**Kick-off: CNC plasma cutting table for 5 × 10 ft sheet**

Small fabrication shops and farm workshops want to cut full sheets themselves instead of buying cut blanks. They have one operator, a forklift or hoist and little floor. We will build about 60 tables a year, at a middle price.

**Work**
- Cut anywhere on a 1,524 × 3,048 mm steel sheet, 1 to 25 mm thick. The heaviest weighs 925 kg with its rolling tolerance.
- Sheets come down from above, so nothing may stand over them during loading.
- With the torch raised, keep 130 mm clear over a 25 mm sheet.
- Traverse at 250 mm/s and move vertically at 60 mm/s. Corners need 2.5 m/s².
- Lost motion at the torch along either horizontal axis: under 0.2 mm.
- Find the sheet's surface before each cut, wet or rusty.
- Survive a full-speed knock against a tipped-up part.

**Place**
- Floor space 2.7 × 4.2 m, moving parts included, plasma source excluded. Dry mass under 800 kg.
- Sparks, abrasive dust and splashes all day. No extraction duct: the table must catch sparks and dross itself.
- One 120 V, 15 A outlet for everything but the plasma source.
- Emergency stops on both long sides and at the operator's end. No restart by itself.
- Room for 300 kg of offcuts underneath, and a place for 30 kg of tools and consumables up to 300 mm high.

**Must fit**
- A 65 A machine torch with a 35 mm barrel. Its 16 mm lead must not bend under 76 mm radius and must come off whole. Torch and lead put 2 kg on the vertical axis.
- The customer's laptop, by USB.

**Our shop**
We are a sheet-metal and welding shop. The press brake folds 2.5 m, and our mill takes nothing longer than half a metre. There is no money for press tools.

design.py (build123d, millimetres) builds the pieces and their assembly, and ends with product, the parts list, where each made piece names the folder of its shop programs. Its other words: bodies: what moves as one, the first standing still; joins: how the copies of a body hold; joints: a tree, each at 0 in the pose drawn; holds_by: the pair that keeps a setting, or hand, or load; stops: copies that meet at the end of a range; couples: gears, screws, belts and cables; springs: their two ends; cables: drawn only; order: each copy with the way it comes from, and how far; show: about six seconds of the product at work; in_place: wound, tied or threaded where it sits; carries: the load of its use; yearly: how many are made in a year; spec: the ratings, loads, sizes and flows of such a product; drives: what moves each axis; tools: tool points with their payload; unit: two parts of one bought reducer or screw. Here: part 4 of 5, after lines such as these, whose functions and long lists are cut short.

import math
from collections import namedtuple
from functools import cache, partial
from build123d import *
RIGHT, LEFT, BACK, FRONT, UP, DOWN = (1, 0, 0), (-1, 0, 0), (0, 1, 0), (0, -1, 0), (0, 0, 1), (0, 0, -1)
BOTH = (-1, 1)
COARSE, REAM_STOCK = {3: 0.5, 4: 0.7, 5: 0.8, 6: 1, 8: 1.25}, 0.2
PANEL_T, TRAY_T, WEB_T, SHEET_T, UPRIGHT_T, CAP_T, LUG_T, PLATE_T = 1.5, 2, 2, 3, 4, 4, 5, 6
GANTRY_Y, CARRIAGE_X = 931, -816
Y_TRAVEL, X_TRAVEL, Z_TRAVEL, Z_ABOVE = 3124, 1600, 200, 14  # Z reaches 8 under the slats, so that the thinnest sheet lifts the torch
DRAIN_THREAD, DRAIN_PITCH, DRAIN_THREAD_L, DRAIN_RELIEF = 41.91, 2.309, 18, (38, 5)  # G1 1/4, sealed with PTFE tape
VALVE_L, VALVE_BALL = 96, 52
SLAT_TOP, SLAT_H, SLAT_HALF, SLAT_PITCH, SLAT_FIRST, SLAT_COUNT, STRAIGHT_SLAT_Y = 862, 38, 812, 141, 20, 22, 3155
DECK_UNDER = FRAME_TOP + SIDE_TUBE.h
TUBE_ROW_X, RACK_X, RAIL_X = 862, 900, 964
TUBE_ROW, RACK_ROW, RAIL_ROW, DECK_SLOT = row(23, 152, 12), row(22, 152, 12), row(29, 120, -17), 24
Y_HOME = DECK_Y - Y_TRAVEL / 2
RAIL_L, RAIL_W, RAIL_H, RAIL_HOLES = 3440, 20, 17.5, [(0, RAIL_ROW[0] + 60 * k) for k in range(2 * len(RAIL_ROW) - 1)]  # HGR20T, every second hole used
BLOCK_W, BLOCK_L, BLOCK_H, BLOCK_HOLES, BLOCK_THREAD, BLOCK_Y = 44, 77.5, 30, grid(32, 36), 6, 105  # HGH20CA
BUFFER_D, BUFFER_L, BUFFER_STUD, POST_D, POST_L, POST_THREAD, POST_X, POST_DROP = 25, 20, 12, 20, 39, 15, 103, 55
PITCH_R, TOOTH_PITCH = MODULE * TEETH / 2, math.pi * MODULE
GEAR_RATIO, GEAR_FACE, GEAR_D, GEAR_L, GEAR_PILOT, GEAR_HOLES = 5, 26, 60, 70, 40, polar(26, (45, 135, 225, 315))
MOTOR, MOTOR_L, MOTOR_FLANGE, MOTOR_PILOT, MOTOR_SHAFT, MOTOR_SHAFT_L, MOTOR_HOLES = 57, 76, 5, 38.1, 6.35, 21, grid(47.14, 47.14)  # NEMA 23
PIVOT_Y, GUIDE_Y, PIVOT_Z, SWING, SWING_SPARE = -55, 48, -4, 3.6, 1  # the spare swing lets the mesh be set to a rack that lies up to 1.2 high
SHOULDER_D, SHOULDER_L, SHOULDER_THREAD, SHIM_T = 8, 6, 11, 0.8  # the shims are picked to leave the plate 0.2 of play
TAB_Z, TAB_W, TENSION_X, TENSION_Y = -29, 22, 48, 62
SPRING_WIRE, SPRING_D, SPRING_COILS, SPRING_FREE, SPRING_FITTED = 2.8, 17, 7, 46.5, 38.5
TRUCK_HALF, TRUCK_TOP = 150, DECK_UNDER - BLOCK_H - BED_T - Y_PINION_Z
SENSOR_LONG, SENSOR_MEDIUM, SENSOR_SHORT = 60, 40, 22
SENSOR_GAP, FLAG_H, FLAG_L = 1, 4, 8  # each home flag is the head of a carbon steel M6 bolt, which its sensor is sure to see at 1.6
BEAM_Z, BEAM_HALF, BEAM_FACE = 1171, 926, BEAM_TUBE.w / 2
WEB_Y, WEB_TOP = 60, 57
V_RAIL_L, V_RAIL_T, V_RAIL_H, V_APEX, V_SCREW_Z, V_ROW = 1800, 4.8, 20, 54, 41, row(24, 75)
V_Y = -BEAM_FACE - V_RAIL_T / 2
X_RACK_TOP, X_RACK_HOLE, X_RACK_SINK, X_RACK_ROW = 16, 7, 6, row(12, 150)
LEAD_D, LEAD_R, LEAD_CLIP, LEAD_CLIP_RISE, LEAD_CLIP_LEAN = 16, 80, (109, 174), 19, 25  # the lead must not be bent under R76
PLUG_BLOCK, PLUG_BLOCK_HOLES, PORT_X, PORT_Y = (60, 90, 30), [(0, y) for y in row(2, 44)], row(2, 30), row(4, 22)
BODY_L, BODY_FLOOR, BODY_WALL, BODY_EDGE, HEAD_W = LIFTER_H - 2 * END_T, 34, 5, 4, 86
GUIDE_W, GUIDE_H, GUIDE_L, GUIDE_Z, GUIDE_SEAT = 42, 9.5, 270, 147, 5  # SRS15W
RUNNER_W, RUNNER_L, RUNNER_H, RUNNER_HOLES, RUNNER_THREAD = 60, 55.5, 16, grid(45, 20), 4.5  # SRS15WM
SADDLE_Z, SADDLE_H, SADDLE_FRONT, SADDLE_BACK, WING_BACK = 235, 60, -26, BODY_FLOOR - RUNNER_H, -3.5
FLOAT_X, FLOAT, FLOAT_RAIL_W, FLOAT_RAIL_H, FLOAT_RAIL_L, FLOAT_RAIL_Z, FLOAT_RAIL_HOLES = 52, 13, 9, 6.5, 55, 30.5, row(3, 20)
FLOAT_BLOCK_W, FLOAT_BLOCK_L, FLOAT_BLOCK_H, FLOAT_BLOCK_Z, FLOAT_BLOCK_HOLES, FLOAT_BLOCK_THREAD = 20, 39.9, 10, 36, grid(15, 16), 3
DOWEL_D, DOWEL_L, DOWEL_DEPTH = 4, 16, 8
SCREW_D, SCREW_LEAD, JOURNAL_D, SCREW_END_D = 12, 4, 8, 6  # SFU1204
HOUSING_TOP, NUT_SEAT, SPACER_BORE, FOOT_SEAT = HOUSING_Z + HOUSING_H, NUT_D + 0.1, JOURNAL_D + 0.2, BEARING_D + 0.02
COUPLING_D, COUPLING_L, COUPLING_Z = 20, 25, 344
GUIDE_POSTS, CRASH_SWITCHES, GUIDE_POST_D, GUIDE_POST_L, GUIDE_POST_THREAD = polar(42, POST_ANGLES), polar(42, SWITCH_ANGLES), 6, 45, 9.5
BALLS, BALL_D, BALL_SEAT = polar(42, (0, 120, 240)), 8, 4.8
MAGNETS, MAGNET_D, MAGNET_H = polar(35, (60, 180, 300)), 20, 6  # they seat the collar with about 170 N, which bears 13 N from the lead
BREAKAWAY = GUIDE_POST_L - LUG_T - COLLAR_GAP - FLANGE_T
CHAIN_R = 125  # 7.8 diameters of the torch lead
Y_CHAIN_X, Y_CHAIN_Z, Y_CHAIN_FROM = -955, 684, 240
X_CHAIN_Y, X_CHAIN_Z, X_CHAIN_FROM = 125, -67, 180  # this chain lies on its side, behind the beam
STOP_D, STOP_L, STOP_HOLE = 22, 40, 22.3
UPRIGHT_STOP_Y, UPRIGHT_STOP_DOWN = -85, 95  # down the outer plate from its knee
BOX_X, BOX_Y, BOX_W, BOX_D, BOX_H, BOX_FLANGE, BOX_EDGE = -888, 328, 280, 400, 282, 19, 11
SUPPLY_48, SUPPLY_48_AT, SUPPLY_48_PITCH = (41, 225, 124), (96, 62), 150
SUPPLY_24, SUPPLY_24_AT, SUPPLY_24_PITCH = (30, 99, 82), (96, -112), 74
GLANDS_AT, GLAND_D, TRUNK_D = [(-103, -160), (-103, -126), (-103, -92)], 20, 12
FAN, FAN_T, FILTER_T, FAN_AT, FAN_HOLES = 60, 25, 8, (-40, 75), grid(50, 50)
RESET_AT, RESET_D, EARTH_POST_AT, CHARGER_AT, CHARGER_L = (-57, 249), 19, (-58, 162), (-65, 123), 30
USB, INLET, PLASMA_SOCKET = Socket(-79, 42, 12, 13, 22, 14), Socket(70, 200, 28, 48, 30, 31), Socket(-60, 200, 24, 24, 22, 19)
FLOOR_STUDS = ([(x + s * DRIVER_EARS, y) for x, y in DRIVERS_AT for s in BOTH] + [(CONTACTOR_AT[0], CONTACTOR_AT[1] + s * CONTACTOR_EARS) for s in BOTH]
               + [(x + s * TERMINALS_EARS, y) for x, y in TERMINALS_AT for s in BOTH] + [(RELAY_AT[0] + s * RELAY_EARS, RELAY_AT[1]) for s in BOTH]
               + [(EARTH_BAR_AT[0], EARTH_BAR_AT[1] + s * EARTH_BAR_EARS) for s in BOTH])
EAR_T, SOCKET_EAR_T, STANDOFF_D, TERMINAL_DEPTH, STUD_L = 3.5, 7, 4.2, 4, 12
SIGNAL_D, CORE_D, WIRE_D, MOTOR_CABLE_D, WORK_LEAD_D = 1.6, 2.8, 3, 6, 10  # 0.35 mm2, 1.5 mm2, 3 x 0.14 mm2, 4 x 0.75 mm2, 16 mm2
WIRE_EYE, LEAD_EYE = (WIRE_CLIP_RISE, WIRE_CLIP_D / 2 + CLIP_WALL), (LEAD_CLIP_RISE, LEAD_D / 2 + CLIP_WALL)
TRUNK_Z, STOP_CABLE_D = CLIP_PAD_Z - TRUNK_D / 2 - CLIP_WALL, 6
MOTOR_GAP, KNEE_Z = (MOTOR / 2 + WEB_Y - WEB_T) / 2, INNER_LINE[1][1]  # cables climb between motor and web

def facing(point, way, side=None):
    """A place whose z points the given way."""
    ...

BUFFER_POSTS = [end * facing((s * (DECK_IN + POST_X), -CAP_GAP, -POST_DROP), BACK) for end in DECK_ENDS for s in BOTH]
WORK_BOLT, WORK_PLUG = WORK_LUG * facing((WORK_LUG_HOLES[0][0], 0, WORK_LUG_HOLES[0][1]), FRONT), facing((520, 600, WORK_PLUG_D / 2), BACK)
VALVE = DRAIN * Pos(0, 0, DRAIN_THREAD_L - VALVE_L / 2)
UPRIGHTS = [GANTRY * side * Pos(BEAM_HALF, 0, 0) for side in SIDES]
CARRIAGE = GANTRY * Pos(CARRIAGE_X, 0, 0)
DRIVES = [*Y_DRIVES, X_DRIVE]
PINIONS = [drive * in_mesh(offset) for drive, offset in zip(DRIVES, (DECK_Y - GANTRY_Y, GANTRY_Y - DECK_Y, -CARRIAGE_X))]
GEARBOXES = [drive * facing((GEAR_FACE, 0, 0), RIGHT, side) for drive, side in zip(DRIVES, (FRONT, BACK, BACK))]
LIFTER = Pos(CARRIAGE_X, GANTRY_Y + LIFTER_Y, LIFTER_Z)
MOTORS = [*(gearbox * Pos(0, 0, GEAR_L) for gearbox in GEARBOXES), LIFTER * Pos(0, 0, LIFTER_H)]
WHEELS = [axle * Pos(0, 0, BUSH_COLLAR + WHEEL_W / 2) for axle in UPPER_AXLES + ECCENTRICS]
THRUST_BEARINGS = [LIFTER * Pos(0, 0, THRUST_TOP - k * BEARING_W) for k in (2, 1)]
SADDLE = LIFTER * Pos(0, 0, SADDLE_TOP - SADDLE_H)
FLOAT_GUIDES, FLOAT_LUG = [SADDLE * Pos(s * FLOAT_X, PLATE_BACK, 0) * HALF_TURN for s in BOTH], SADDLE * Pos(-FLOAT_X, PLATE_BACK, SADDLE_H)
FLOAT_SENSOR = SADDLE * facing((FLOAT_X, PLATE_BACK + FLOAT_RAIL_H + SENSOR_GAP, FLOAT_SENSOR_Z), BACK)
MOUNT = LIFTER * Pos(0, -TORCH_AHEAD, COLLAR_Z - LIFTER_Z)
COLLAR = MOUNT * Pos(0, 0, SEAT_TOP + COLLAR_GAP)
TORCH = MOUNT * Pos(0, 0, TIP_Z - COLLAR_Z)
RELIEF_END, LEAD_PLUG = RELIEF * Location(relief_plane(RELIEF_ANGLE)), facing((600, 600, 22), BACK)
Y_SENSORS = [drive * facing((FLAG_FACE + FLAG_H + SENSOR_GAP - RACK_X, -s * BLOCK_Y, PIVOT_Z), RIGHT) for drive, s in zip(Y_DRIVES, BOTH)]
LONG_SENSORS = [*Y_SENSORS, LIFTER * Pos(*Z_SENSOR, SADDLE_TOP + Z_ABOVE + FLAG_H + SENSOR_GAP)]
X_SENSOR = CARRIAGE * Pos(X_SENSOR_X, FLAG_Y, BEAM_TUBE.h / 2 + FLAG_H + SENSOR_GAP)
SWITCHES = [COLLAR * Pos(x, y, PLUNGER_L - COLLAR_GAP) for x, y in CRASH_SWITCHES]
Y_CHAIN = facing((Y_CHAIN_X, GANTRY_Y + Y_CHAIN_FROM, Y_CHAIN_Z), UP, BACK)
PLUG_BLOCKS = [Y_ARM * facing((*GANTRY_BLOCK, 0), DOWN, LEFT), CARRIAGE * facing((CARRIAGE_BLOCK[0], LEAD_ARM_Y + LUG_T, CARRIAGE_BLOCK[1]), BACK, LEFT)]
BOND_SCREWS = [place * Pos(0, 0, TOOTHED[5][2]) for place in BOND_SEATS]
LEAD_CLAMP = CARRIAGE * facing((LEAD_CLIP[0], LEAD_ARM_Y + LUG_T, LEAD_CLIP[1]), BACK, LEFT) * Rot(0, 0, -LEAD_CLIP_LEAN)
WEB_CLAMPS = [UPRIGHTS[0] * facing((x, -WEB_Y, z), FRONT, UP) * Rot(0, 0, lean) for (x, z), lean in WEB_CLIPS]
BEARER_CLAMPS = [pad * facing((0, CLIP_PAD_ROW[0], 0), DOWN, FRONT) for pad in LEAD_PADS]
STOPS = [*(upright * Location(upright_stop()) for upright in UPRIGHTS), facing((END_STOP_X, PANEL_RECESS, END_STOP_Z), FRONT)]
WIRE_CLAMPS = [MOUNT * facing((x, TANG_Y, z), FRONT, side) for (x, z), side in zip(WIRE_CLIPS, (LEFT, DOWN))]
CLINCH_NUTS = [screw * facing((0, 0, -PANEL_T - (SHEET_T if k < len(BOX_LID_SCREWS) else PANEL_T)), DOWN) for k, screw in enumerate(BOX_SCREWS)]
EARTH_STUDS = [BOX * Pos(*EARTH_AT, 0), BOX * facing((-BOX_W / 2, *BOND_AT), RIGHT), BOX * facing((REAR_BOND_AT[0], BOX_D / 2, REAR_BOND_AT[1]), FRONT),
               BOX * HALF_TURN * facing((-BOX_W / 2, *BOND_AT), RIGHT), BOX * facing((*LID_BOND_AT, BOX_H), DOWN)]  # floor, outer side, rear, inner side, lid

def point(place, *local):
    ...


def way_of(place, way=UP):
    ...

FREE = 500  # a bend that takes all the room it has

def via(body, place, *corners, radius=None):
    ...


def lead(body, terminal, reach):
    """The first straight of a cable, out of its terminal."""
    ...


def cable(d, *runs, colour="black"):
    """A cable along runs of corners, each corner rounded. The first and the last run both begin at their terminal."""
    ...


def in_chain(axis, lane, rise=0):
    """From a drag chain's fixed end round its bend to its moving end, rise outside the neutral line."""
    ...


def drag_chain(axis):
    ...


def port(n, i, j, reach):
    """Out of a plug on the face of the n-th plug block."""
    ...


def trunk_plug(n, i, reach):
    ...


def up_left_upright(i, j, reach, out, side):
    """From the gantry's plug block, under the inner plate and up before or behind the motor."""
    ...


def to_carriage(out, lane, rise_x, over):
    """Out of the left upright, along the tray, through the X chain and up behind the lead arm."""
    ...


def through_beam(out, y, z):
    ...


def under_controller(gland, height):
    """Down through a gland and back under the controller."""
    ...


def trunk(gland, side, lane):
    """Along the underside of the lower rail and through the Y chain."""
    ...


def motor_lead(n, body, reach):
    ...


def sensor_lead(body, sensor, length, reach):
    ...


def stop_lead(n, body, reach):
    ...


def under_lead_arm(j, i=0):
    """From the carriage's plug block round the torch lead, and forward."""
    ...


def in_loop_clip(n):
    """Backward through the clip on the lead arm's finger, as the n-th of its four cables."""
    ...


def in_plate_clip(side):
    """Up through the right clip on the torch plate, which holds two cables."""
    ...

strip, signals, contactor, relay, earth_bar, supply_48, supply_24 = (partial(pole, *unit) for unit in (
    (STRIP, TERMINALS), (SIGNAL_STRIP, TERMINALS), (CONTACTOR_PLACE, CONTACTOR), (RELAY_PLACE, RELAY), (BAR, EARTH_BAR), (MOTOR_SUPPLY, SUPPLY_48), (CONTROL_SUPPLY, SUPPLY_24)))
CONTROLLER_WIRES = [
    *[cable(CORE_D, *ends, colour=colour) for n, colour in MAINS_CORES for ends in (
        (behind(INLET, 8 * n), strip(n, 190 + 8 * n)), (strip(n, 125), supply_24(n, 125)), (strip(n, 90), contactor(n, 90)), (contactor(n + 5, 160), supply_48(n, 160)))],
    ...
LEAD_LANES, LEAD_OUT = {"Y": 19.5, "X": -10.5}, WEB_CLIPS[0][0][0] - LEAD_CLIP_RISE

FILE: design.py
LEAD_X, LEAD_BEHIND, LEAD_LOW, LEAD_ON_TRAY = Y_CHAIN_X - LEAD_LANES["Y"], -WEB_Y - LEAD_EYE[1], Y_CHAIN_Z - BEAM_Z, X_CHAIN_Z + LEAD_LANES["X"]
MACHINE_CABLES = [
    # Motor trunk and sensor trunk
    cable(TRUNK_D, strip(11, 110), trunk(2, -1, 3), trunk_plug(1, 1, 15), colour="grey"),
    cable(TRUNK_D, signals(8, 110), trunk(1, 1, -19), trunk_plug(1, 0, 15), colour="grey"),
    # Left and right Y motor, left and right home sensor
    cable(MOTOR_CABLE_D, port(1, 1, 1, 28), motor_lead(1, "Y left swing", 165)),
    cable(MOTOR_CABLE_D, up_left_upright(1, 0, 28, 108, 1), through_beam(22, -5, -4), motor_lead(2, "Y right swing", 30)),
    cable(WIRE_D, port(1, 0, 0, 15), via("gantry", UPRIGHTS[0], (9, 70, -545), (43, BLOCK_Y, -480)), sensor_lead("gantry", Y_SENSORS[0], SENSOR_LONG, 22)),
    cable(WIRE_D, up_left_upright(0, 1, 42, 96, 1), through_beam(12, 6, -4), via("gantry", UPRIGHTS[1], (104, -MOTOR_GAP, KNEE_Z), (104, -MOTOR_GAP, -428), (43, -BLOCK_Y, -428)),
          sensor_lead("gantry", Y_SENSORS[1], SENSOR_LONG, 20)),
    # The stop buttons in the left and the right upright, and the one in the end panel, whose cable is tied to the front left leg
    cable(STOP_CABLE_D, port(1, 0, 3, 50), via("gantry", UPRIGHTS[0], (128, UPRIGHT_STOP_Y - 15, -580), (128, UPRIGHT_STOP_Y - 15, -470), (97, UPRIGHT_STOP_Y - 12, -435)), stop_lead(1, "gantry", 22)),
    cable(STOP_CABLE_D, up_left_upright(0, 2, 52, 122, 1), through_beam(34, 0, 5),
          via("gantry", UPRIGHTS[1], (122, -MOTOR_GAP, KNEE_Z), (122, -MOTOR_GAP, -460), (97, UPRIGHT_STOP_Y, -460)), stop_lead(2, "gantry", 22)),
    cable(STOP_CABLE_D, signals(11, 70), under_controller(0, 70), via("frame", Location(), (-826, 84, 110), (-826, 84, 580)), stop_lead(3, "frame", 34)),
    # On to the carriage: its two motors; its three sensors and three switches
    cable(9, up_left_upright(1, 3, 34, 114, -1), to_carriage(32, 5, 72, 238), trunk_plug(2, 1, 36)),
    cable(6, up_left_upright(1, 2, 44, 132, -1), to_carriage(42, 14, 83, 215), trunk_plug(2, 0, 24)),
    # X and Z motor, X and Z home sensor, float sensor
    cable(MOTOR_CABLE_D, port(2, 1, 0, 84), motor_lead(3, "X swing", 55)),
    cable(MOTOR_CABLE_D, motor_lead(4, "carriage", 35), via("carriage", CARRIAGE, (-10, -20, 225), (-50, 70, 200), (-50, 150, 180)), port(2, 1, 3, 25)),
    cable(WIRE_D, sensor_lead("carriage", X_SENSOR, SENSOR_SHORT, 30), via("carriage", CARRIAGE, (-60, 125, 106)), port(2, 1, 1, 15)),
    cable(WIRE_D, sensor_lead("carriage", LONG_SENSORS[2], SENSOR_LONG, 13),
          via("carriage", CARRIAGE, (52, -98, 230), (50, -55, 248), (72, -35, 238), (105, -5, 190), radius=FREE), under_lead_arm(3)),
    cable(WIRE_D, sensor_lead("slide", FLOAT_SENSOR, SENSOR_MEDIUM, 14), via("slide", SADDLE, (80, 25, 12)), via("holder", MOUNT, (78, 48, 82), radius=30), in_plate_clip(1),
          via("holder", MOUNT, (66, 56, 156), (92, 64, 78), (130, 72, 42), radius=FREE), in_loop_clip(1), under_lead_arm(2, 1)),
    # The three crash switches; their loops, and the float sensor's, give the lifter its stroke
    cable(WIRE_D, sensor_lead("torch", SWITCHES[0], SENSOR_SHORT, 35), in_plate_clip(-1),
          via("holder", MOUNT, (70, 42, 160), (100, 52, 94), (150, 76, 46), radius=FREE), in_loop_clip(2), under_lead_arm(0)),
    cable(WIRE_D, sensor_lead("torch", SWITCHES[1], SENSOR_SHORT, 40), via("holder", WIRE_CLAMPS[0], (24, *WIRE_EYE), (-45, *WIRE_EYE)),
          via("holder", MOUNT, (72, 48, 62), (128, 54, 15), (137, 83, 32), radius=FREE), in_loop_clip(3), under_lead_arm(1)),
    cable(WIRE_D, sensor_lead("torch", SWITCHES[2], SENSOR_SHORT, 45), via("torch", MOUNT, (56, -10, 85), (58, -6, 20), (105, 20, -4), (152, 40, 22), radius=FREE),
          in_loop_clip(0), under_lead_arm(2)),
    # Earth of gantry and carriage
    cable(CORE_D, lead("gantry", PLUG_BLOCKS[0] * facing((PLUG_BLOCK[0] / 2, -25, 22), RIGHT), 12), lead("gantry", BOND_SCREWS[0] * Pos(0, 0, 3), 18), colour="green"),
    cable(CORE_D, lead("carriage", PLUG_BLOCKS[1] * facing((-PLUG_BLOCK[0] / 2, -15, 22), LEFT), 12), lead("carriage", BOND_SCREWS[1] * Pos(0, 0, 3), 18), colour="green"),
    # Work lead
    cable(WORK_LEAD_D, lead("frame", WORK_BOLT * facing((0, 0, 9), way_of(WORK_BOLT.inverse(), DOWN)), 750), lead("frame", WORK_PLUG * Rot(180, 0, 0), 150)),
    # Torch lead, with the cutting current and the air: from its plug under the frame and along its bearer, through the Y chain, up the back of the left upright and through the X chain.
    # It passes no closed hole, so it comes off whole with its torch and plug
    cable(LEAD_D, via("frame", LEAD_PLUG * Rot(180, 0, 0), (0, 0, 0), (0, 0, 150), radius=LEAD_R),
          via("frame", Location(), (780, 450, 22), radius=LEAD_R),
          via("frame", BEARER_CLAMPS[2], (320, *LEAD_EYE), radius=LEAD_R), via("frame", BEARER_CLAMPS[0], (-200, *LEAD_EYE), radius=LEAD_R),
          via("frame", Location(), (-780, 800, 158), (LEAD_X, 800, 158), (LEAD_X, 1060, 200), (LEAD_X, 1380, Y_CHAIN_Z - 2 * CHAIN_R), radius=120),
          in_chain("Y", LEAD_LANES["Y"]), via("gantry", Y_CHAIN, (-62, LEAD_LANES["Y"], 0), radius=LEAD_R), via("gantry", UPRIGHTS[0], (LEAD_OUT, LEAD_BEHIND, LEAD_LOW), radius=LEAD_R),
          via("gantry", WEB_CLAMPS[0], (14, *LEAD_EYE), radius=LEAD_R), via("gantry", WEB_CLAMPS[1], (122.8, *LEAD_EYE), radius=LEAD_R),
          via("gantry", UPRIGHTS[0], (44, -X_CHAIN_Y - 2 * CHAIN_R, LEAD_ON_TRAY), radius=LEAD_R), in_chain("X", LEAD_LANES["X"]),
          via("carriage", CARRIAGE, (55, X_CHAIN_Y, LEAD_ON_TRAY), radius=LEAD_R), via("carriage", LEAD_CLAMP, (66, *LEAD_EYE), (-58, *LEAD_EYE), radius=LEAD_R),
          via("carriage", CARRIAGE, (195, -15, 290), (163, -110, 375), radius=FREE),
          via("torch", RELIEF_END, (0, 0, 0)) + via("carriage", RELIEF_END, (0, 0, 55), radius=FREE), colour="dark grey"),
]

# ======== The product
def each(name, *numbers):
    """The copies with these numbers."""
    return [f"{name}-{n}" for n in numbers]


def lot(name, count, index=1):
    """The index-th set of count copies."""
    return each(name, *range((index - 1) * count + 1, index * count + 1))


def made(material, finish, *names):
    return {name: {"folder": name.lower().replace(" ", "_"), "material": material, "finish": finish} for name in names}


def bought(name, finish, material, grams, threads=()):
    return {"bought": name, "finish": finish, "material": material, "grams": grams, "threads": list(threads)}


def standard(name, *names):
    return {piece: {"bought": name, "finish": "stainless steel"} for piece in names}


def thread(d, start, end, places=((0, 0),), male=False, pitch=None):
    return [{"male": male, "d": d, "pitch": pitch or COARSE[d], "from": [x, y, start], "to": [x, y, end]} for x, y in places]


def joined(how, first, *others):
    return [[first, other, how] for other in others]


def put(copies, way=None, travel=60):
    step = {"put": [copies] if isinstance(copies, str) else copies}
    return step | {"from": way, "travel": travel} if way else step


def steered(copy, *moves):
    return {"put": [copy], "path": list(moves)}


def group(name, *steps):
    return {"group": name, "steps": list(steps)}


def copies_in(steps):
    return [copy for step in steps for copy in (copies_in(step["steps"]) if "group" in step else step["put"]) if not copy.startswith("@")]


def hinge(name, on, place, way=UP, **more):
    return {"name": name, "type": "hinge", "on": on, "moves": name, "at": point(place), "axis": way_of(place, way), **more}


STEEL, ALUMINIUM = "mild steel S235", "aluminium 6061-T6"
FRAME_COAT, DECK_COAT, GANTRY_COAT, BOX_COAT, BLACK = "#3b3c3d paint", "#626264 paint", "#303033 paint", "#48444a paint", "black plastic"
Y_GUIDE, Z_GUIDE, BALL_SCREW = "linear guide HGR20T with HGH20CA blocks", "linear guide SRS15WM x 270", "ball screw SFU1204 x 353"
GEARBOX, STEPPER = "planetary gearbox 5:1, 10 arcmin, 500 N radial running and 700 N static, with clamp hub for NEMA 23", "stepper motor NEMA 23, 2.1 N m, 3.5 A"
FLOAT_GUIDE = "linear guide MGN9H x 55, rail tapped M4, with end seals"
V_WHEEL, THRUST_BEARING = "V wheel bearing W2, double row, sealed", "angular contact bearing 708, 8 x 22 x 7"
MACHINE_TORCH, BALL_VALVE = "plasma machine torch, 35 mm barrel, 65 A", "ball valve G1 1/4"
DRIVE_NAMES, DRIVE_CARRIERS, DRIVE_AXES = ("Y left", "Y right", "X"), ("gantry", "gantry", "carriage"), (LEFT, LEFT, BACK)
RACKS = ["Y rack-1", "Y rack-2", "X rack-1"]
TORCH_PARTS = ["Torch barrel-1", "Torch head-1", "Electrode-1", "Swirl ring-1", "Nozzle-1", "Torch cap-1", "Strain relief-1"]
LONG_RAILS, INNER_PLATES, WEBS = ["Controller rail-1", *lot("Long rail", 7)], ["Inner plate left-1", "Inner plate right-1"], ["Cable web-1", *lot("Upright web", 3)]
TRUCKS = [*lot("Pivot truck", 2), *lot("Spring truck", 2)]
END_CAPS, SLATS = ["End cap left-1", "End cap right-1", "End cap left-2", "End cap right-2"], [*lot("Slat", SLAT_COUNT), "Straight slat-1"]
BOX_SIDES = {"Controller outer side-1": -1, "Controller side-1": 1}
CLINCHED = {side: [n for n, nut in enumerate(CLINCH_NUTS, 1) if s * (nut.position.X - BOX_X) > 0] for side, s in BOX_SIDES.items()}


def drive_group(n):
    out, back = way_of(DRIVES[n - 1], RIGHT), way_of(DRIVES[n - 1], LEFT)
    return group(f"drive {n}", put([f"Gearbox case-{n}", f"Gearbox input-{n}", f"Gearbox output-{n}"]), put([f"Motor-{n}", f"Rotor-{n}"], out),
                 put(lot("Motor screw", 4, n), out, 100), put(f"Drive plate-{n}", back, 100), put(lot("Gearbox screw", 4, n), back),
                 put(f"Key-{n}", way_of(PINIONS[n - 1], RIGHT), 10), put(f"Pinion-{n}", back), put(f"Pinion screw-{n}", way_of(PINIONS[n - 1], RIGHT), 6))


def drive_fitting(n):
    move = partial(way_of, DRIVES[n - 1])
    return [put(lot("Shim", 2, n), move(LEFT), 20), put(lot("Shoulder screw", 2, n), move(LEFT), 20),
            *[steered(nut, move((8, 0, 0)), move((0, s * TRUCK_HALF, 0))) for nut, s in zip(lot("Pivot nut", 2, n), BOTH)],
            put(f"Tension nut-{n}", DOWN, 15), put(f"Mesh washer-{n}", move(BACK), 40), put(f"Mesh nut-{n}", move(BACK), 40),
            put(f"Drive spring-{n}", DOWN, 30), put(f"Tension washer-{n}", DOWN, 30), put(f"Tension bolt-{n}", DOWN, 100)]


def wheel_fitting(n, bush):
    clear = [0, 0, 40 if n < 3 else -40]
    return [group(f"wheel {n}", put([f"V wheel-{n}", f"V wheel race-{n}"]), put(bush, FRONT, 20)), steered(f"@wheel {n}", clear),
            put(f"Wheel screw-{n}", FRONT, 40), steered(f"Wheel washer-{n}", [0, 12, 0], clear), steered(f"Wheel nut-{n}", [0, 10.5, 0], clear)]


def earthing(n):
    inward = way_of(EARTH_STUDS[n - 1])
    return [put(f"Earth stud-{n}", way_of(EARTH_STUDS[n - 1], DOWN), 20), put(f"Toothed washer-{n}", inward, 20), put(f"Earth nut-{n}", inward, 20)]


def clinching(side):
    return [put(side), *(put(f"Clinch nut-{n}", way_of(CLINCH_NUTS[n - 1]), 10) for n in CLINCHED[side])]


CARRIAGE_FITTING = [group("carriage", put("Carriage bridge-1"), put("Carriage plate-1", FRONT), put(["Tension lug-1", "X chain arm-1"], BACK), put("Lead arm-1", UP),
                          put("X chain end-2", FRONT, 30), put(each("Chain screw", 7, 8), FRONT, 30),
                          put("@drive 3", DOWN, 100), *drive_fitting(3), *wheel_fitting(1, "Wheel bush-1"), *wheel_fitting(2, "Wheel bush-2")),
                    put("@carriage", UP, 200), *wheel_fitting(3, "Eccentric bush-1"), *wheel_fitting(4, "Eccentric bush-2")]
CARRIAGE_ROLLED = {"aside": dict.fromkeys(copies_in([drive_group(3), *CARRIAGE_FITTING]), [round(42 * TOOTH_PITCH, 2), 0, 0])}

product = {
    "name": "CNC plasma cutting table, 5 x 10 ft",
    "yearly": 60,
    "pieces": {
        **made(STEEL, FRAME_COAT, "Foot", "Leg", "Top rail", "Cross rail", "Controller rail", "Long rail", "Bearer", "End panel", "Store panel", "Side tube", "Shelf bracket", "Shelf",
               "Tray bracket", "Y tray", "Clip pad", "Rack spacer", "End cap left", "End cap right", "Buffer post"),
        **made(STEEL, DECK_COAT, "Deck"),
        **made(STEEL, "steel", "Pan front", "Pan rear", "Work lug", "Drain nipple", "Holder foot", "Holder comb"),  # bare, to carry the current: the water takes a rust inhibitor
        **made(STEEL, "blackened steel", "Pan end", "Slat", "Straight slat"),  # dark mill scale, oiled
        **made(STEEL, GANTRY_COAT, "Beam", "Inner plate left", "Inner plate right", "Outer plate", "Cable web", "Upright web", "Upright cap", "Pivot truck", "Spring truck",
               "Tray lug", "X tray", "Y chain arm", "Carriage plate", "Carriage bridge", "Tension lug", "X chain arm", "Lead arm"),
        **made(STEEL, "zinc steel", "Drive plate", "Bearing retainer", "Seat ring", "Float lug"),
        **made("spring steel", "steel", "Drive spring"),
        **made("steel C45", "blackened steel", "Pinion"),
        **made("stainless steel 303", "stainless steel", "Wheel bush", "Eccentric bush", "Screw spacer"),
        **made(ALUMINIUM, "aluminium", "Lifter body", "Lifter head", "Lifter foot", "Bearing housing", "Saddle", "Lifter cover", "Collar base", "Torch collar"),
        **made(ALUMINIUM, GANTRY_COAT, "Torch plate"),
        **made("steel DC01", BOX_COAT, "Controller floor", "Controller outer side", "Controller side", "Controller front", "Controller rear", "Controller lid"),
        **made("FR4", "green plastic", "Motion board"),
        "Y rail": bought(Y_GUIDE, "steel", "steel", 7600, thread(6, 0, -10, RAIL_HOLES)),
        "Y block": bought(Y_GUIDE, "steel", "steel", 300, thread(5, -BLOCK_H, BLOCK_THREAD - BLOCK_H, BLOCK_HOLES)),
        "Y rack": bought("gear rack module 1.5, 17 x 17 x 3346, tapped", "blackened steel", "steel", 6800, thread(6, 0, -11, [(0, y) for y in RACK_ROW])),
        "X rack": bought("gear rack module 1.5, 17 x 17 x 1696, counterbored", "blackened steel", "steel", 3400),
        "V rail": bought("hardened V rail, 90 degrees, 20 x 4.8 x 1800", "steel", "steel", 1250),
        "V wheel": bought(V_WHEEL, "steel", "steel", 30),
        "V wheel race": bought(V_WHEEL, "steel", "steel", 12),
        "Z rail": bought(Z_GUIDE, "steel", "steel", 800),
        "Z block": bought(Z_GUIDE, "steel", "steel", 145, [{"male": False, "d": 4, "pitch": 0.7, "from": [x, -RUNNER_H, z], "to": [x, RUNNER_THREAD - RUNNER_H, z]} for x, z in RUNNER_HOLES]),
        "Float rail": bought(FLOAT_GUIDE, "steel", "steel", 21, [{"male": False, "d": 4, "pitch": 0.7, "from": [0, 0, z], "to": [0, -FLOAT_RAIL_H, z]} for z in FLOAT_RAIL_HOLES]),
        "Float block": bought(FLOAT_GUIDE, "steel", "steel", 26, [{"male": False, "d": 3, "pitch": 0.5, "from": [x, -FLOAT_BLOCK_H, z], "to": [x, FLOAT_BLOCK_THREAD - FLOAT_BLOCK_H, z]}
                                                                  for x, z in FLOAT_BLOCK_HOLES]),
        "Float post": bought("shoulder screw 6 x 16, M5", "stainless steel", "stainless steel", 7, thread(5, 0, -GUIDE_POST_THREAD, male=True)),
        "Block bed": bought("pourable epoxy chocking resin", "grey plastic", "resin", 6),
        "Pan seal": bought("self-adhesive sponge strip, EPDM, 20 x 8", "black rubber", "foam", 80),
        "Ball screw": bought(BALL_SCREW, "steel", "steel", 280, thread(JOURNAL_D, HOUSING_TOP + 1, COUPLING_Z - 4, male=True, pitch=1)),
        "Ball nut": bought(BALL_SCREW, "steel", "steel", 110),
        "Thrust bearing inner": bought(THRUST_BEARING, "steel", "steel", 4),
        "Thrust bearing outer": bought(THRUST_BEARING, "steel", "steel", 8),
        "Coupling": bought("clamp coupling 20 x 25, bores 6 and 6.35", "aluminium", "aluminium", 18),
        "Gearbox case": bought(GEARBOX, "aluminium", "steel", 620, thread(5, 0, 10, GEAR_HOLES) + thread(4, GEAR_L, GEAR_L - 10, MOTOR_HOLES)),
        "Gearbox input": bought(GEARBOX, "steel", "steel", 70),
        "Gearbox output": bought(GEARBOX, "steel", "steel", 260),
        "Motor": bought(STEPPER, "#242426 paint", "steel", 760),
        "Rotor": bought(STEPPER, "steel", "steel", 340),
        "Buffer": bought("rubber buffer 25 x 20 with M6 x 12 stud", "black rubber", "rubber", 18, thread(6, 0, -BUFFER_STUD, male=True)),
        "Shoulder screw": bought("shoulder screw 8 x 6, M6", "steel", "steel", 10, thread(6, 0, -SHOULDER_THREAD, male=True)),
        "Shim": bought("shim washers DIN 988, 8 x 14", "steel", "steel", 0.6),  # a pack of two or three
        "Tension washer": bought("large washer ISO 7093, M6", "stainless steel", "stainless steel", 2.8),
        "Guide post": bought("shoulder screw 6 x 45, M5", "stainless steel", "stainless steel", 13, thread(5, 0, -GUIDE_POST_THREAD, male=True)),
        "Key": bought("parallel key DIN 6885 A 5 x 5 x 22", "steel", "steel", 4),
        "Torch barrel": bought(MACHINE_TORCH, "#cfcdc8 plastic", "glass-filled polymer", 330),
        "Torch head": bought(MACHINE_TORCH, "brass", "brass", 240),
        "Electrode": bought(MACHINE_TORCH, "copper", "copper", 11),
        "Swirl ring": bought(MACHINE_TORCH, "#b8793a plastic", "ceramic", 2),
        "Nozzle": bought(MACHINE_TORCH, "copper", "copper", 11),
        "Torch cap": bought(MACHINE_TORCH, "#c8242c plastic", "ceramic", 22),
        "Strain relief": bought(MACHINE_TORCH, BLACK, "PA6", 55),
        "Valve body": bought(BALL_VALVE, "brass", "brass", 620, thread(DRAIN_THREAD, VALVE_L / 2, VALVE_L / 2 - DRAIN_THREAD_L, pitch=DRAIN_PITCH)),
        "Valve ball": bought(BALL_VALVE, "chrome", "brass", 280),
        "Sealing washer": bought("bonded sealing washer M8, stainless with EPDM", "stainless steel", "stainless steel", 2),
        "Long sensor": bought("inductive sensor M8 x 60, flush, range 2 mm, PNP, 24 V 10 mA", "chrome", "brass", 20, thread(8, 0, SENSOR_LONG - 3, male=True, pitch=1)),
        "Short sensor": bought("inductive sensor M8 x 22, flush, range 2 mm, PNP, 24 V 10 mA", "chrome", "brass", 9, thread(8, 0, SENSOR_SHORT - 3, male=True, pitch=1)),
        "Float sensor": bought("inductive sensor M8 x 40, flush, range 2 mm, PNP, 24 V 10 mA", "chrome", "brass", 14, thread(8, 0, SENSOR_MEDIUM - 3, male=True, pitch=1)),
        "Crash switch": bought("precision plunger switch M8 x 22, sealed, repeats to 0.005, 24 V 20 mA", "chrome", "stainless steel", 9, thread(8, 0, SENSOR_SHORT - 3, male=True, pitch=1)),
        "Y chain end": bought("end bracket of a snap-open drag chain 25 x 57, R125, 44 links, with divider", BLACK, "PA6", 40),
        "X chain end": bought("end bracket of a snap-open drag chain 18 x 38, R125, 41 links, with divider", BLACK, "PA6", 18),
        "Plug block": bought("sealed distribution block with keyed plugs, seven M12 of 4 A and three M23 of 8 A a pole", BLACK, "PA6", 320),
        "Grommet": bought("grommet 32 x 2", "black rubber", "rubber", 2),
        "Beam grommet": bought("grommet 30 x 4", "black rubber", "rubber", 2),
        "Work plug": bought("welding cable plug, 13 mm pin, 200 A", "black rubber", "brass", 110),
        "Lead clip": bought("cable clamp, P-clip 16", "zinc steel", "steel", 10),
        "Wire clip": bought("cable clamp, P-clip 7", BLACK, "PA6", 1),
        "Trunk clip": bought("cable clamp, P-clip 12", "zinc steel", "steel", 8),
        "Lead plug": bought("quick-disconnect plug of the torch lead", BLACK, "PA6", 180),
        "Motor supply": bought("power supply 120 V to 48 V 600 W, enclosed", "aluminium", "aluminium", 1100, thread(4, 0, 7, [(0, s * SUPPLY_48_PITCH / 2) for s in BOTH])),
        "Control supply": bought("power supply 120 V to 24 V 50 W, enclosed", "aluminium", "aluminium", 230, thread(4, 0, 7, [(0, s * SUPPLY_24_PITCH / 2) for s in BOTH])),
        "Stepper driver": bought("stepper driver DM556, 20 to 50 V, 5.6 A", BLACK, "ABS V0", 280),
        "Contactor": bought("contactor, three poles and a mirror contact, 20 A, coil 24 V 3 W with suppressor", "#d8d8d2 plastic", "PA6 V0", 220),
        "Terminal strip": bought("terminal strip, 26 poles in two tiers, 20 A", "#8d9094 plastic", "PA6 V0", 150),

        "Safety relay": bought("safety relay, two channels, monitored reset, two contacts 6 A, 24 V 2 W", "yellow plastic", "PA6 V0", 190),
        "Earth bar": bought("earth bar, 11 ways", "brass", "brass", 110),
        **{name: bought(f"toothed lock washer DIN 6798 A, M{d}", "stainless steel", "stainless steel", grams)
           for name, d, grams in (("Toothed washer", 5, 0.25), ("Toothed washer M6", 6, 0.35), ("Toothed washer M8", 8, 0.8))},
        **{name: bought(f"cable gland M20 x 1.5, for {d} mm", BLACK, "PA6", 10, thread(GLAND_D, 0, -10, male=True, pitch=1.5))
           for name, d in (("Cable gland", TRUNK_D), ("Stop gland", STOP_CABLE_D))},
        "Gland nut": bought("gland lock nut M20 x 1.5", BLACK, "PA6", 2, thread(GLAND_D, 0, 5, pitch=1.5)),
        "Stop button": bought("emergency stop switch, 22 mm, latching, two NC contacts, IP67, with M12 plug, 24 V 3 A", "red plastic", "PC V0", 60, thread(STOP_D, 0, -14, male=True, pitch=1)),
        **dict.fromkeys(("Stop button nut", "Twin socket nut"), bought("panel nut M22 x 1", BLACK, "PA6", 2, thread(STOP_D, 0, 6, pitch=1))),
        "Reset button": bought("push button switch, 19 mm, NO, 24 V 2 A", "chrome", "stainless steel", 25, thread(RESET_D, 0, -14, male=True, pitch=1)),
        "Reset button nut": bought("panel nut M19 x 1", "chrome", "brass", 4, thread(RESET_D, 0, 4, pitch=1)),
        "Twin socket": bought("twin USB-A charging socket, 22 mm, 24 V 12 W", BLACK, "PA6 V0", 20, thread(STOP_D, 0, -14, male=True, pitch=1)),
        "Fan filter": bought("dust filter cassette 60 x 8, with washable mat", BLACK, "PA6", 10),
        "Fan": bought("fan 60 x 25, 24 V 2 W", BLACK, "PBT", 60, thread(4, 0, FAN_T, FAN_HOLES)),
        **{name: bought(title, finish, "PA6 V0", grams, thread(3, 0, -SOCKET_EAR_T, [(0, s * socket.ears) for s in BOTH])) for name, title, finish, grams, socket in (
            ("USB socket", "panel socket USB-B", "#c9c9c9 plastic", 15, USB), ("Mains inlet", "mains inlet IEC C14 with switch and 10 A fuse", BLACK, 45, INLET),
            ("Plasma socket", "keyed panel socket, six poles", BLACK, 20, PLASMA_SOCKET))},
        "Locating ball": {"bought": f"BALL {BALL_D}"},
        "Magnet": {"bought": f"MAGNET {MAGNET_D}x{MAGNET_H}"},
        "Home flag screw": {"bought": f"ISO4017 M6x{FLAG_L}", "finish": "zinc steel"},  # grade 8.8, not stainless, which the sensors would see at 0.7 of their range
        "Dowel": {"bought": f"ISO2338 {DOWEL_D}x{DOWEL_L}", "finish": "steel"},
        "Fan screw": {"bought": "ISO7380 M4x16", "finish": "blackened steel"},
        **{name: {"bought": size, "finish": "brass"} for name, size in (("Earth post", "ISO4017 M5x16"), ("Earth post nut", "ISO4032 M5"), ("Wing nut", "DIN315 M5"))},
        **standard("BEARING 608", "Foot bearing inner", "Foot bearing outer"),
        **standard("ISO7380 M6x35", "Y rack screw", "Wheel screw"),
        **standard("ISO7380 M6x12", "Deck screw", "Y rail screw"),
        **standard("ISO7380 M6x10", "End cap screw"),
        **standard("ISO7380 M5x16", "Collar base screw"),
        **standard("ISO7380 M5x10", "V rail screw"),
        **standard("ISO7380 M4x10", "Cover screw", "Torch plate screw"),
        **standard("ISO7380 M4x8", "Harness screw", "Case screw", "Supply screw", "Float lug screw"),
        **standard("ISO7380 M4x6", "Clip screw"),
        **standard("ISO7380 M5x6", "Earth screw"),
        **standard("ISO7380 M4x16", "Seat ring screw"),
        **standard("ISO7380 M3x8", "Socket screw"),
        **standard("ISO7380 M3x6", "Board screw"),
        **standard("ISO4762 M5x20", "Housing screw"),
        **standard("ISO4762 M5x16", "X rack screw"),
        **standard("ISO4762 M5x14", "Y block screw"),
        **standard("ISO4762 M5x12", "Gearbox screw"),
        **standard("ISO4762 M5x10", "Lifter screw"),
        **standard("ISO4762 M4x40", "Saddle screw"),
        **standard("ISO4762 M4x35", "Plug block screw"),
        **standard("ISO4762 M4x20", "End plate screw"),
        **standard("ISO4762 M4x16", "Flange screw"),
        **standard("ISO4762 M4x12", "Motor screw", "Z rail screw"),
        **standard("ISO4762 M3x25", "Float block screw"),
        **standard("ISO4762 M3x10", "Retainer screw"),
        **standard("ISO10642 M4x10", "Chain screw"),
        **standard("ISO4017 M8x20", "Pan bolt", "Work lead bolt"),
        **standard("ISO4017 M6x55", "Z stop bolt"),
        **standard("ISO4017 M6x16", "Controller bolt"),
        **standard("ISO4017 M6x90", "Tension bolt"),
        **standard("ISO4026 M6x20", "Torch screw"),
        **standard("ISO4026 M4x4", "Pinion screw"),
        **standard("ISO4032 M8", "Pan nut"),
        **standard("ISO4032 M6", "Controller nut", "Tension nut", "Z stop nut"),
        **standard("ISO7040 M6", "Wheel nut", "Buffer nut", "Mesh nut"),
        **standard("ISO4035 M6", "Pivot nut"),
        **standard("ISO4032 M4", "Floor nut"),
        **standard("ISO4035 M8x1", "Lock nut", "Sensor nut"),
        **standard("ISO7089 M6", "Wheel washer", "Mesh washer"),
        **standard("ISO7089 M5", "Y block washer"),
        **standard("ISO4032 M5", "Earth nut"),
        **standard("STUD M5x12", "Earth stud"),
        **standard("STUD M4x12", "Floor stud"),
        **standard("CLINCH M4", "Clinch nut", "Tray nut", "Web nut"),
        **standard("STANDOFF M3x10", "Standoff"),
    },
    "bodies": {
        "frame": ["Leg-1"],
        "gantry": ["Beam-1", *INNER_PLATES, *lot("Outer plate", 2), *WEBS, *lot("Upright cap", 2), *TRUCKS, *lot("Tray lug", 2), "X tray-1", "Y chain arm-1",
                   "Grommet-1", *lot("Beam grommet", 2), *lot("Y block washer", 16), *lot("Buffer nut", 2), *lot("Shim", 4), *lot("Pivot nut", 4), *lot("Tension nut", 2),
                   *each("Tray nut", 3, 4), "Toothed washer-6", "Earth screw-1", *lot("Mesh washer", 2), *lot("Mesh nut", 2), *lot("Block bed", 4), *lot("Web nut", 2),
                   *each("Lead clip", 2, 3), *lot("Clip screw", 2), *lot("Stop button", 2), *lot("Stop button nut", 2),
                   *lot("Y block", 4), *lot("Y block screw", 16), *lot("V rail", 2), *lot("V rail screw", 2 * len(V_ROW)), "X rack-1", *lot("X rack screw", len(X_RACK_ROW)),
                   *each("Home flag screw", 3, 4), *each("Buffer", 5, 6), *lot("Shoulder screw", 4), *lot("Drive spring", 2), *lot("Tension washer", 2), *lot("Tension bolt", 2),
                   *lot("Long sensor", 2), *lot("Sensor nut", 2), "Y chain end-2", "X chain end-1", *each("Chain screw", 3, 4, 5, 6), "Plug block-1", *lot("Plug block screw", 2)],
        "carriage": ["Carriage plate-1", "Carriage bridge-1", "Tension lug-1", "X chain arm-1", "Lead arm-1", *lot("Wheel bush", 2), *lot("Eccentric bush", 2), *lot("V wheel race", 4),
                     *lot("Wheel screw", 4), *lot("Wheel washer", 4), *lot("Wheel nut", 4), *each("Shoulder screw", 5, 6), "Drive spring-3", "Tension washer-3", "Tension bolt-3",
                     *lot("Shim", 2, 3), *lot("Pivot nut", 2, 3), "Tension nut-3", "Z stop bolt-1", "Z stop nut-1", "Toothed washer-7", "Earth screw-2",
                     "Mesh washer-3", "Mesh nut-3", *lot("Dowel", 6),
                     "Lifter body-1", *lot("Lifter screw", 4), "Z rail-1", *lot("Z rail screw", 8), "Bearing housing-1", *lot("Housing screw", 2), *lot("Thrust bearing outer", 2),
                     "Bearing retainer-1", *lot("Retainer screw", 4), "Lifter foot-1", "Foot bearing outer-1", "Lifter head-1", *lot("End plate screw", 6), "Lifter cover-1",
                     *lot("Cover screw", 4), "Motor-4", *lot("Motor screw", 4, 4), "Long sensor-3", "Short sensor-1", *each("Sensor nut", 3, 4), "X chain end-2",
                     *each("Chain screw", 7, 8), "Plug block-2", "Lead clip-1", *lot("Plug block screw", 2, 2), "Wire clip-3", *each("Harness screw", 1, 4)],
        "slide": ["Saddle-1", "Z block-1", *lot("Saddle screw", 4), "Ball nut-1", *lot("Flange screw", 4), "Home flag screw-5", *lot("Float block", 2), *lot("Float block screw", 8),
                  "Float post-1", "Float sensor-1", "Sensor nut-8"],
        "holder": ["Torch plate-1", *lot("Float rail", 2), *lot("Torch plate screw", 4), "Float lug-1", *lot("Float lug screw", 2), "Collar base-1",
                   *lot("Collar base screw", 3), "Seat ring-1", *lot("Seat ring screw", 3), *lot("Guide post", 3), *lot("Wire clip", 2), *each("Harness screw", 2, 3)],
        "torch": ["Torch collar-1", *lot("Locating ball", 3), *lot("Magnet", 3), *lot("Torch screw", 2), *lot("Crash switch", 3), *each("Sensor nut", 5, 6, 7), *TORCH_PARTS],
        **{f"{name} swing": [f"Drive plate-{n}", f"Gearbox case-{n}", f"Motor-{n}", *lot("Gearbox screw", 4, n), *lot("Motor screw", 4, n)] for n, name in enumerate(DRIVE_NAMES, 1)},
        **{f"{name} pinion": [f"Pinion-{n}", f"Gearbox output-{n}", f"Key-{n}", f"Pinion screw-{n}"] for n, name in enumerate(DRIVE_NAMES, 1)},
        **{f"{name} rotor": [f"Rotor-{n}", f"Gearbox input-{n}"] for n, name in enumerate(DRIVE_NAMES, 1)},
        "Z screw": ["Ball screw-1", "Rotor-4", "Coupling-1", *lot("Thrust bearing inner", 2), "Foot bearing inner-1", "Screw spacer-1", *lot("Lock nut", 2)],
        **{f"wheel {n}": [f"V wheel-{n}"] for n in (1, 2, 3, 4)},
        "drain": ["Valve ball-1"],
    },
    "joins": [
        # Frame: MIG welded in a fixture
        *[join for k in range(6) for join in joined("weld", f"Leg-{k + 1}", f"Foot-{k + 1}", f"Top rail-{k // 2 + 1}", f"Cross rail-{k // 2 + 1}")],
        *[join for k, rail in enumerate(LONG_RAILS) for join in joined("weld", rail, *each("Leg", k % 4 + 1, k % 4 + 3))],
        *[join for n, k in enumerate((0, 2, 4, 4, 6, 6), 1) for join in joined("weld", f"Bearer-{n}", *LONG_RAILS[k:k + 2])],
        *[join for n in (1, 2) for join in joined("weld", f"Side tube-{n}", *lot("Top rail", 3), *each("Long rail", n + 3, n + 5))],
        *joined("weld", "End panel-1", "Leg-1", "Leg-2", "Top rail-1", "Cross rail-1"),
        *joined("weld", "Shelf bracket-1", "Leg-2", "Shelf-1"), *joined("weld", "Shelf bracket-2", "Long rail-1", "Shelf-1"),
        *[join for n in (1, 2) for join in joined("weld", f"Store panel-{n}", "Bearer-2", "Cross rail-3")],
        *joined("weld", "Controller rail-1", *lot("Clip pad", 2)), *joined("weld", "Bearer-1", *each("Clip pad", 3, 4, 5)),
        *[[f"Side tube-{n}", f"{name}-{n}", how] for n in (1, 2) for name, how in (("Rack spacer", "weld"), ("Pan seal", "glue"))],  # the spacer is stitched, and dressed flush on top
        *joined("weld", "Tray bracket-1", "Leg-3", "Y tray-1"), *joined("weld", "Tray bracket-2", "Leg-5", "Y tray-1"),
        *[[cap, f"Buffer post-{n}", "weld"] for n, cap in enumerate(END_CAPS, 1)],
        # Pan: seam welded, the holders tacked
        *joined("weld", "Pan front-1", "Pan rear-1", "Pan end-1", "Work lug-1", *lot("Holder foot", 3)), *joined("weld", "Pan rear-1", "Pan end-2", "Drain nipple-1", *lot("Holder foot", 3)),
        *[[f"Holder foot-{n}", f"Holder comb-{n}", "weld"] for n in (1, 2, 3)],
        *[join for slat in SLATS for join in joined("rests", slat, *lot("Holder comb", 3))],
        # Gantry and carriage: MIG welded in jigs
        *[join for n, plate in enumerate(INNER_PLATES, 1) for join in joined("weld", plate, "Beam-1", f"Pivot truck-{n}", f"Spring truck-{n}", f"Upright cap-{n}")],
        *[join for k, web in enumerate(WEBS) for join in joined("weld", web, INNER_PLATES[k // 2], f"Outer plate-{k // 2 + 1}")],
        *[[f"Outer plate-{n}", f"Upright cap-{n}", "weld"] for n in (1, 2)],
        *joined("weld", "Tray lug-1", "Cable web-1", "X tray-1"), *joined("weld", "Tray lug-2", "Upright web-3", "X tray-1"),
        ["Y chain arm-1", "Pivot truck-1", "weld"],
        *joined("weld", "Carriage bridge-1", "Carriage plate-1", "Tension lug-1", "X chain arm-1", "Lead arm-1"),
        # Drives and torch mount
        *[[f"Gearbox input-{n}", f"Rotor-{n}", "clamp"] for n in (1, 2, 3)],
        *joined("clamp", "Coupling-1", "Ball screw-1", "Rotor-4"),
        ["Foot bearing inner-1", "Ball screw-1", "press"], *joined("press", "Lifter body-1", *lot("Dowel", 6)),
        *joined("glue", "Torch collar-1", *lot("Magnet", 3), *lot("Locating ball", 3)),
        *joined("press", "Y tray-1", *lot("Tray nut", 2)), *joined("press", "X tray-1", *lot("Tray nut", 2, 2)), *joined("press", "Controller floor-1", *lot("Floor stud", len(FLOOR_STUDS))),
        *[join for side, nuts in CLINCHED.items() for join in joined("press", side, *each("Clinch nut", *nuts))],
        *joined("press", "Controller outer side-1", *lot("Standoff", 6), "Earth stud-2"), ["Earth stud-1", "Controller floor-1", "press"], ["Earth stud-3", "Controller rear-1", "press"],
        ["Earth stud-4", "Controller side-1", "press"], ["Earth stud-5", "Controller lid-1", "press"], *joined("press", "Cable web-1", *lot("Web nut", 2)),
    ],
    "joints": [
        {"name": "Y", "type": "slide", "on": "frame", "moves": "gantry", "at": [RAIL_X, GANTRY_Y, DECK_UNDER - RAIL_H / 2], "axis": BACK, "range": [Y_HOME - GANTRY_Y, Y_HOME - GANTRY_Y + Y_TRAVEL]},
        # At its home the torch is beside the sheet and over the pan's wall, which would lift it as a sheet does
        {"name": "X", "type": "slide", "on": "gantry", "moves": "carriage", "at": point(CARRIAGE, 0, V_Y, 0), "axis": RIGHT, "range": [0, X_TRAVEL]},
        {"name": "Z", "type": "slide", "on": "carriage", "moves": "slide", "at": point(LIFTER, 0, BODY_FLOOR - GUIDE_H / 2, SADDLE_Z), "axis": UP, "range": [Z_ABOVE - Z_TRAVEL, Z_ABOVE]},
        # Touching down, the sheet lifts the torch and its plate against their weight alone, about 20 N
        {"name": "float", "type": "slide", "on": "slide", "moves": "holder", "at": point(FLOAT_GUIDES[1], 0, -FLOAT_RAIL_H / 2, FLOAT_BLOCK_Z), "axis": UP, "range": [0, FLOAT], "holds_by": "load"},
        {"name": "breakaway", "type": "slide", "on": "holder", "moves": "torch", "at": point(COLLAR), "axis": UP, "range": [0, BREAKAWAY], "holds_by": "load"},
        # A swing is no setting: its spring holds the drive plate against the mesh nut, and it gives only to dirt or a crash
        *[joint for k, name in enumerate(DRIVE_NAMES) for joint in (
            hinge(f"{name} swing", DRIVE_CARRIERS[k], DRIVES[k] * Pos(GEAR_FACE - LUG_T / 2, PIVOT_Y, PIVOT_Z), RIGHT, range=[-SWING, 0]),
            *(hinge(f"{name} {shaft}", f"{name} swing", Pos(places[k].position), DRIVE_AXES[k]) for shaft, places in (("pinion", GEARBOXES), ("rotor", MOTORS))))],
        hinge("Z screw", "carriage", THRUST_BEARINGS[1]),
        *[hinge(f"wheel {n}", "carriage", place) for n, place in enumerate(WHEELS, 1)],
        hinge("drain", "frame", VALVE, LEFT, range=[0, 90], holds_by=["Valve body-1", "Valve ball-1"]),
    ],
    "stops": [{"joint": "float", "at": 0, "between": ["Float lug-1", "Saddle-1"]}, {"joint": "float", "at": FLOAT, "between": ["Float lug-1", "Float post-1"]},
              {"joint": "breakaway", "at": 0, "between": ["Locating ball-1", "Seat ring-1"]}, {"joint": "breakaway", "at": BREAKAWAY, "between": ["Torch collar-1", "Guide post-1"]},
              *[{"joint": f"{name} swing", "at": at, "between": pair} for n, name in enumerate(DRIVE_NAMES, 1)
                for at, pair in ((0, [f"Drive plate-{n}", f"Mesh washer-{n}"]), (-SWING, [f"Drive plate-{n}", f"Shoulder screw-{2 * n}"]))]],
    "couples": [
        *[{"follows": f"{name} pinion", "drive": name[0], "ratio": -math.degrees(1 / PITCH_R), "between": [f"Pinion-{n}", RACKS[n - 1]]} for n, name in enumerate(DRIVE_NAMES, 1)],
        *[{"follows": f"{name} rotor", "drive": f"{name} pinion", "ratio": GEAR_RATIO, "between": [f"Gearbox input-{n}", f"Gearbox output-{n}"], "unit": True}
          for n, name in enumerate(DRIVE_NAMES, 1)],
        {"follows": "Z screw", "drive": "Z", "ratio": -360 / SCREW_LEAD, "between": ["Ball screw-1", "Ball nut-1"], "unit": True},
    ],
    "springs": [{"copy": f"Drive spring-{k + 1}", "from": [DRIVE_CARRIERS[k], point(drive, TENSION_X, TENSION_Y, TAB_Z - SPRING_FITTED)],
                 "to": [f"{DRIVE_NAMES[k]} swing", point(drive, TENSION_X, TENSION_Y, TAB_Z)]} for k, drive in enumerate(DRIVES)],
    # A stepper gives 0.8 N m at speed and 2.1 N m at rest: 240 and 630 N through 5:1 and a 30 mm pinion. The Z driver is set to a third of the current.
    "drives": [{"joint": "Y", "by": ["Motor-2", "Rotor-2"], "rated": 480, "peak": 1260, "speed": 250, "brake": False},
               {"joint": "X", "by": ["Motor-3", "Rotor-3"], "rated": 240, "peak": 630, "speed": 250, "brake": False},
               {"joint": "Z", "by": ["Motor-4", "Rotor-4"], "rated": 700, "peak": 990, "speed": 60, "brake": False}],  # unpowered, its detent torque holds the slide
    "tools": [{"on": "Nozzle-1", "at": point(TORCH), "payload_kg": 2}],
    # Rails: 120 V 10 A from the inlet, with switch and fuse in the live core. Its earth goes to the floor's stud and on to the earth bar, which has a way each for both supplies,
    #   both sides, front, rear, lid, the frame (by the rear controller bolt), the motor trunk's earth core and the sensor trunk's shield.
    #   Toothed washers bond the pan; gantry and carriage have an earth screw each, wired to their plug blocks. The wing nut in front takes the earth rod's wire.
    #   48 V 12.5 A from the motor supply, whose mains passes the contactor, by terminal strip 1 to the four drivers.
    #   24 V 2 A from the control supply by terminal strip 2 to the safety relay, the twin socket and J1 of the motion board (fuse 1 A).
    #   5 V 0.2 A for the module and the step signals, from an isolating converter on the board: their ground is the laptop's, and apart from the 0 V of the field.
    #   Cutting current, 65 A from the plasma source: torch lead, arc, sheet, slats, combs, pan, work lug, work lead.
    # Motors, up to 3.5 A a phase on 0.75 mm2, without brakes or encoders: Y left, Y right, X and Z have drivers 1 to 4 (5.6 A), stepped from J6 to J9.
    #   The motor trunk (16 cores and earth) runs from strip 1 through the Y chain to plug block 1. From there one cable goes to each Y motor, the right one through the beam,
    #   and one of 8 cores and earth, with an M23 plug at each end, through the X chain to plug block 2, for the X and the Z motor.
    # Sensors, 24 V, on J5 by strip 2: the sensor trunk (12 cores and shield) runs to plug block 1 (home of Y left and Y right, two stop buttons), and on through the X chain
    #   to plug block 2 (home of X and Z; the float sensor, which tells when the torch has found the sheet; the three crash switches in series).
    # Stop buttons: three, each with two contacts, in series in the safety relay's two channels. The relay's first contact feeds the contactor's coil, and so all drives;
    #   its second, on J2, feeds the torch relay's coil. After a stop or a loss of mains nothing starts until the reset button is pressed, and then only if the contactor has dropped.
    # Fan: J4. Plasma source: start contact, arc established and 50:1 arc voltage by the plasma socket on J10. Laptop: by the USB socket to the module.
    "cables": [*CONTROLLER_WIRES, *MACHINE_CABLES, *drag_chain("Y"), *drag_chain("X")],
    # Weldments are deburred and coated before anything is screwed to them. Screws on gantry and carriage that have no lock nut, and those of rails and racks, get medium thread locker.
    "order": [
        put(lot("Foot", 6)), put(lot("Leg", 6), UP), put(lot("Cross rail", 3), UP, 650), put(lot("Top rail", 3), UP, 100),
        put(LONG_RAILS[0::2], LEFT, 100), put(LONG_RAILS[1::2], RIGHT, 100), put(lot("Bearer", 6), UP, 100), put("End panel-1", FRONT), put(lot("Store panel", 2), UP), put(lot("Side tube", 2), UP),
        put(lot("Shelf bracket", 2), RIGHT), put("Shelf-1", UP), put(lot("Clip pad", 5), DOWN), put(lot("Tray bracket", 2), LEFT),
        put(lot("Rack spacer", 2), UP),
        *[group(tray, put(f"{tray}-1"), put(lot("Tray nut", 2, n), way)) for n, tray, way in ((1, "Y tray", DOWN), (2, "X tray", BACK))], put("@Y tray", LEFT, 100),
        put("Home flag screw-1", LEFT), put("Home flag screw-2", RIGHT), put("Stop button-3", FRONT), put("Stop button nut-3", BACK),
        group("outer side", *clinching("Controller outer side-1"), put(lot("Standoff", 6), LEFT, 20), *earthing(2),
              put("Motion board-1", RIGHT), put(lot("Board screw", 6), RIGHT)),
        group("inner side", *clinching("Controller side-1"), *earthing(4)),
        group("lid", put("Controller lid-1"), *earthing(5)),
        group("front", put("Controller front-1"), put(["Fan filter-1", "USB socket-1"], BACK), put("Fan-1", BACK), put([*lot("Fan screw", 4), *lot("Socket screw", 2)], FRONT),
              put(["Reset button-1", "Twin socket-1"], FRONT), put(["Reset button nut-1", "Twin socket nut-1", "Toothed washer-8"], BACK),
              put("Earth post-1", BACK), put("Earth post nut-1", FRONT), put("Wing nut-1", FRONT)),
        group("rear", put("Controller rear-1"), *earthing(3), put(["Mains inlet-1", "Plasma socket-1"], FRONT), put(each("Socket screw", 3, 4, 5, 6), BACK)),
        group("controller", put("Controller floor-1"), *earthing(1), put(lot("Floor stud", len(FLOOR_STUDS)), DOWN),
              put(["Motor supply-1", "Control supply-1"], UP), put(lot("Supply screw", 4), DOWN),
              put([*lot("Stepper driver", 4), "Contactor-1", *lot("Terminal strip", 2), "Safety relay-1", "Earth bar-1"], UP, 150), put(lot("Floor nut", len(FLOOR_STUDS)), UP, 150),
              put(["Stop gland-1", *lot("Cable gland", 2)], DOWN), put(lot("Gland nut", 3), UP), put("@outer side", LEFT, 100), put("@inner side", RIGHT), put(lot("Case screw", 6), DOWN),
              put("@front", FRONT), put(each("Case screw", 7, 8, 9, 10), FRONT), put("@rear", BACK), put(each("Case screw", 11, 12, 13, 14), BACK)),
        steered("@controller", [0, 0, 10], [-350, 0, 0]), put(lot("Toothed washer M6", 2), UP, 380), put(lot("Controller bolt", 2), UP, 380),
        put(lot("Toothed washer M6", 2, 2), DOWN, 100), put(lot("Controller nut", 2), DOWN, 100),
        steered("@lid", [0, 0, 20], [-300, 0, 0]), put(each("Case screw", *range(15, 21)), UP, 20),
        group("pan", put("Pan front-1"), put("Pan rear-1", BACK), put(["Drain nipple-1", "Work lug-1"], DOWN), put(lot("Holder foot", 3), UP, 100), put(lot("Holder comb", 3), UP, 100),
              put("Pan end-1", FRONT), put("Pan end-2", BACK)),
        put("@pan", UP, 200), put(lot("Sealing washer", 4), UP, 100), put(lot("Pan bolt", 4), UP, 150), put(lot("Toothed washer M8", 4), DOWN), put(lot("Pan nut", 4), DOWN),
        put("Work lead bolt-1", FRONT), put("Toothed washer M8-5", BACK), put("Pan nut-5", BACK), put(["Valve body-1", "Valve ball-1"], DOWN), put(lot("Pan seal", 2), UP),
        *[step for n, rear in ((1, 1), (2, 4)) for step in (
            # The rail's middle screw goes in first, and the others are drawn tight from there outward
            group(f"deck {n}", put(f"Deck-{n}"), put([f"Y rail-{n}", f"Y block-{rear}"], DOWN), put(lot("Y rail screw", len(RAIL_ROW), n), UP)),
            put(f"@deck {n}", UP), put(lot("Deck screw", len(TUBE_ROW), n), UP),
            steered(f"Y rack-{n}", [0, 0, -20], [BOTH[n - 1] * 140, 0, 0]), put(lot("Y rack screw", len(RACK_ROW), n), UP))],
        group("cable web", put("Cable web-1"), put(lot("Web nut", 2), FRONT)),
        *[drive_group(n) for n in (1, 2, 3)],
        group("gantry", put("Beam-1"), put(INNER_PLATES[0], LEFT), put(INNER_PLATES[1], RIGHT), put(TRUCKS, DOWN, 100), put("Y chain arm-1", DOWN),
              put("@cable web", BACK, 120), put(WEBS[3], BACK, 120), put(WEBS[1:3], FRONT, 120), put(lot("Tray lug", 2), BACK), put("Outer plate-1", LEFT), put("Outer plate-2", RIGHT),
              put(lot("Upright cap", 2), UP), put("@X tray", BACK, 100),
              *[steered(f"Beam grommet-{n}", [s * 34, 0, 0], [0, 0, -80], [s * 84, 0, -220], [0, 0, -200]) for n, s in enumerate(BOTH, 1)],
              put("Grommet-1", BACK, 15), put(each("Lead clip", 2, 3), BACK), put(lot("Clip screw", 2), BACK),
              put(lot("V rail", 2), FRONT), put(lot("V rail screw", 2 * len(V_ROW)), FRONT),
              put(each("Home flag screw", 3, 4), UP), put("Buffer-5", RIGHT, 20), put("Buffer-6", LEFT, 20), put("Buffer nut-1", LEFT, 20), put("Buffer nut-2", RIGHT, 20),
              # With the gantry parked behind the frame, a Y drive comes out again by the same way: down, then inward under the side tube
              steered("@drive 1", [0, 0, -68], [200, 0, 0]), *drive_fitting(1), steered("@drive 2", [0, 0, -68], [-200, 0, 0]), *drive_fitting(2),
              put("Long sensor-1", RIGHT, 30), put("Sensor nut-1", LEFT, 25), put("Long sensor-2", LEFT, 30), put("Sensor nut-2", RIGHT, 25),
              *[step for n, stop in enumerate(STOPS[:2], 1) for step in (put(f"Stop button-{n}", way_of(stop)), steered(f"Stop button nut-{n}", way_of(stop, (0, 0, -38)), [0, (-1) ** (n + 1) * 80, 0]))],
              put("Y chain end-2", DOWN), put(each("Chain screw", 3, 4), DOWN), put("Toothed washer-6", DOWN), put("Earth screw-1", DOWN), put("X chain end-1", UP), put(each("Chain screw", 5, 6), FRONT)),
        # One rail is set to a straightedge and the other follows the gantry. The blocks' screws are drawn tight once their beds have cured
        steered("@gantry", [0, 0, -4], [0, -1400, 0]), put(each("Y block", 2, 3), FRONT, 1000), put(lot("Y block washer", 16), DOWN, 10), put(lot("Y block screw", 16), DOWN, 20),
        put(lot("Block bed", 4)) | {"in_place": "poured"}, put("Plug block-1", DOWN), put(lot("Plug block screw", 2), DOWN),
        *[step for n, cap in enumerate(END_CAPS, 1) for step in (
            group(f"cap {n}", put(cap), put(f"Buffer post-{n}", way_of(BUFFER_POSTS[n - 1])), put(f"Buffer-{n}", way_of(BUFFER_POSTS[n - 1]))),
            put(f"@cap {n}", way_of(BUFFER_POSTS[n - 1], DOWN), 80))],
        put(lot("End cap screw", 12), UP),
        *CARRIAGE_FITTING, steered("X rack-1", [0, 0, 4], [54, 0, 0], [0, 0, -120]),
        put(lot("X rack screw", len(X_RACK_ROW))[1:], BACK, 30), put("X rack screw-1", BACK, 30) | CARRIAGE_ROLLED,
        # Dowels set housing, foot and head in line; the saddle's screws are drawn tight last, so that the ball screw centres it
        group("saddle", put("Saddle-1"), *[put([f"Float rail-{n}", f"Float block-{n}"], FRONT) for n in (1, 2)], put(lot("Float block screw", 8), BACK),
              put("Float sensor-1", BACK), put("Sensor nut-8", BACK), put("Home flag screw-5", UP)),
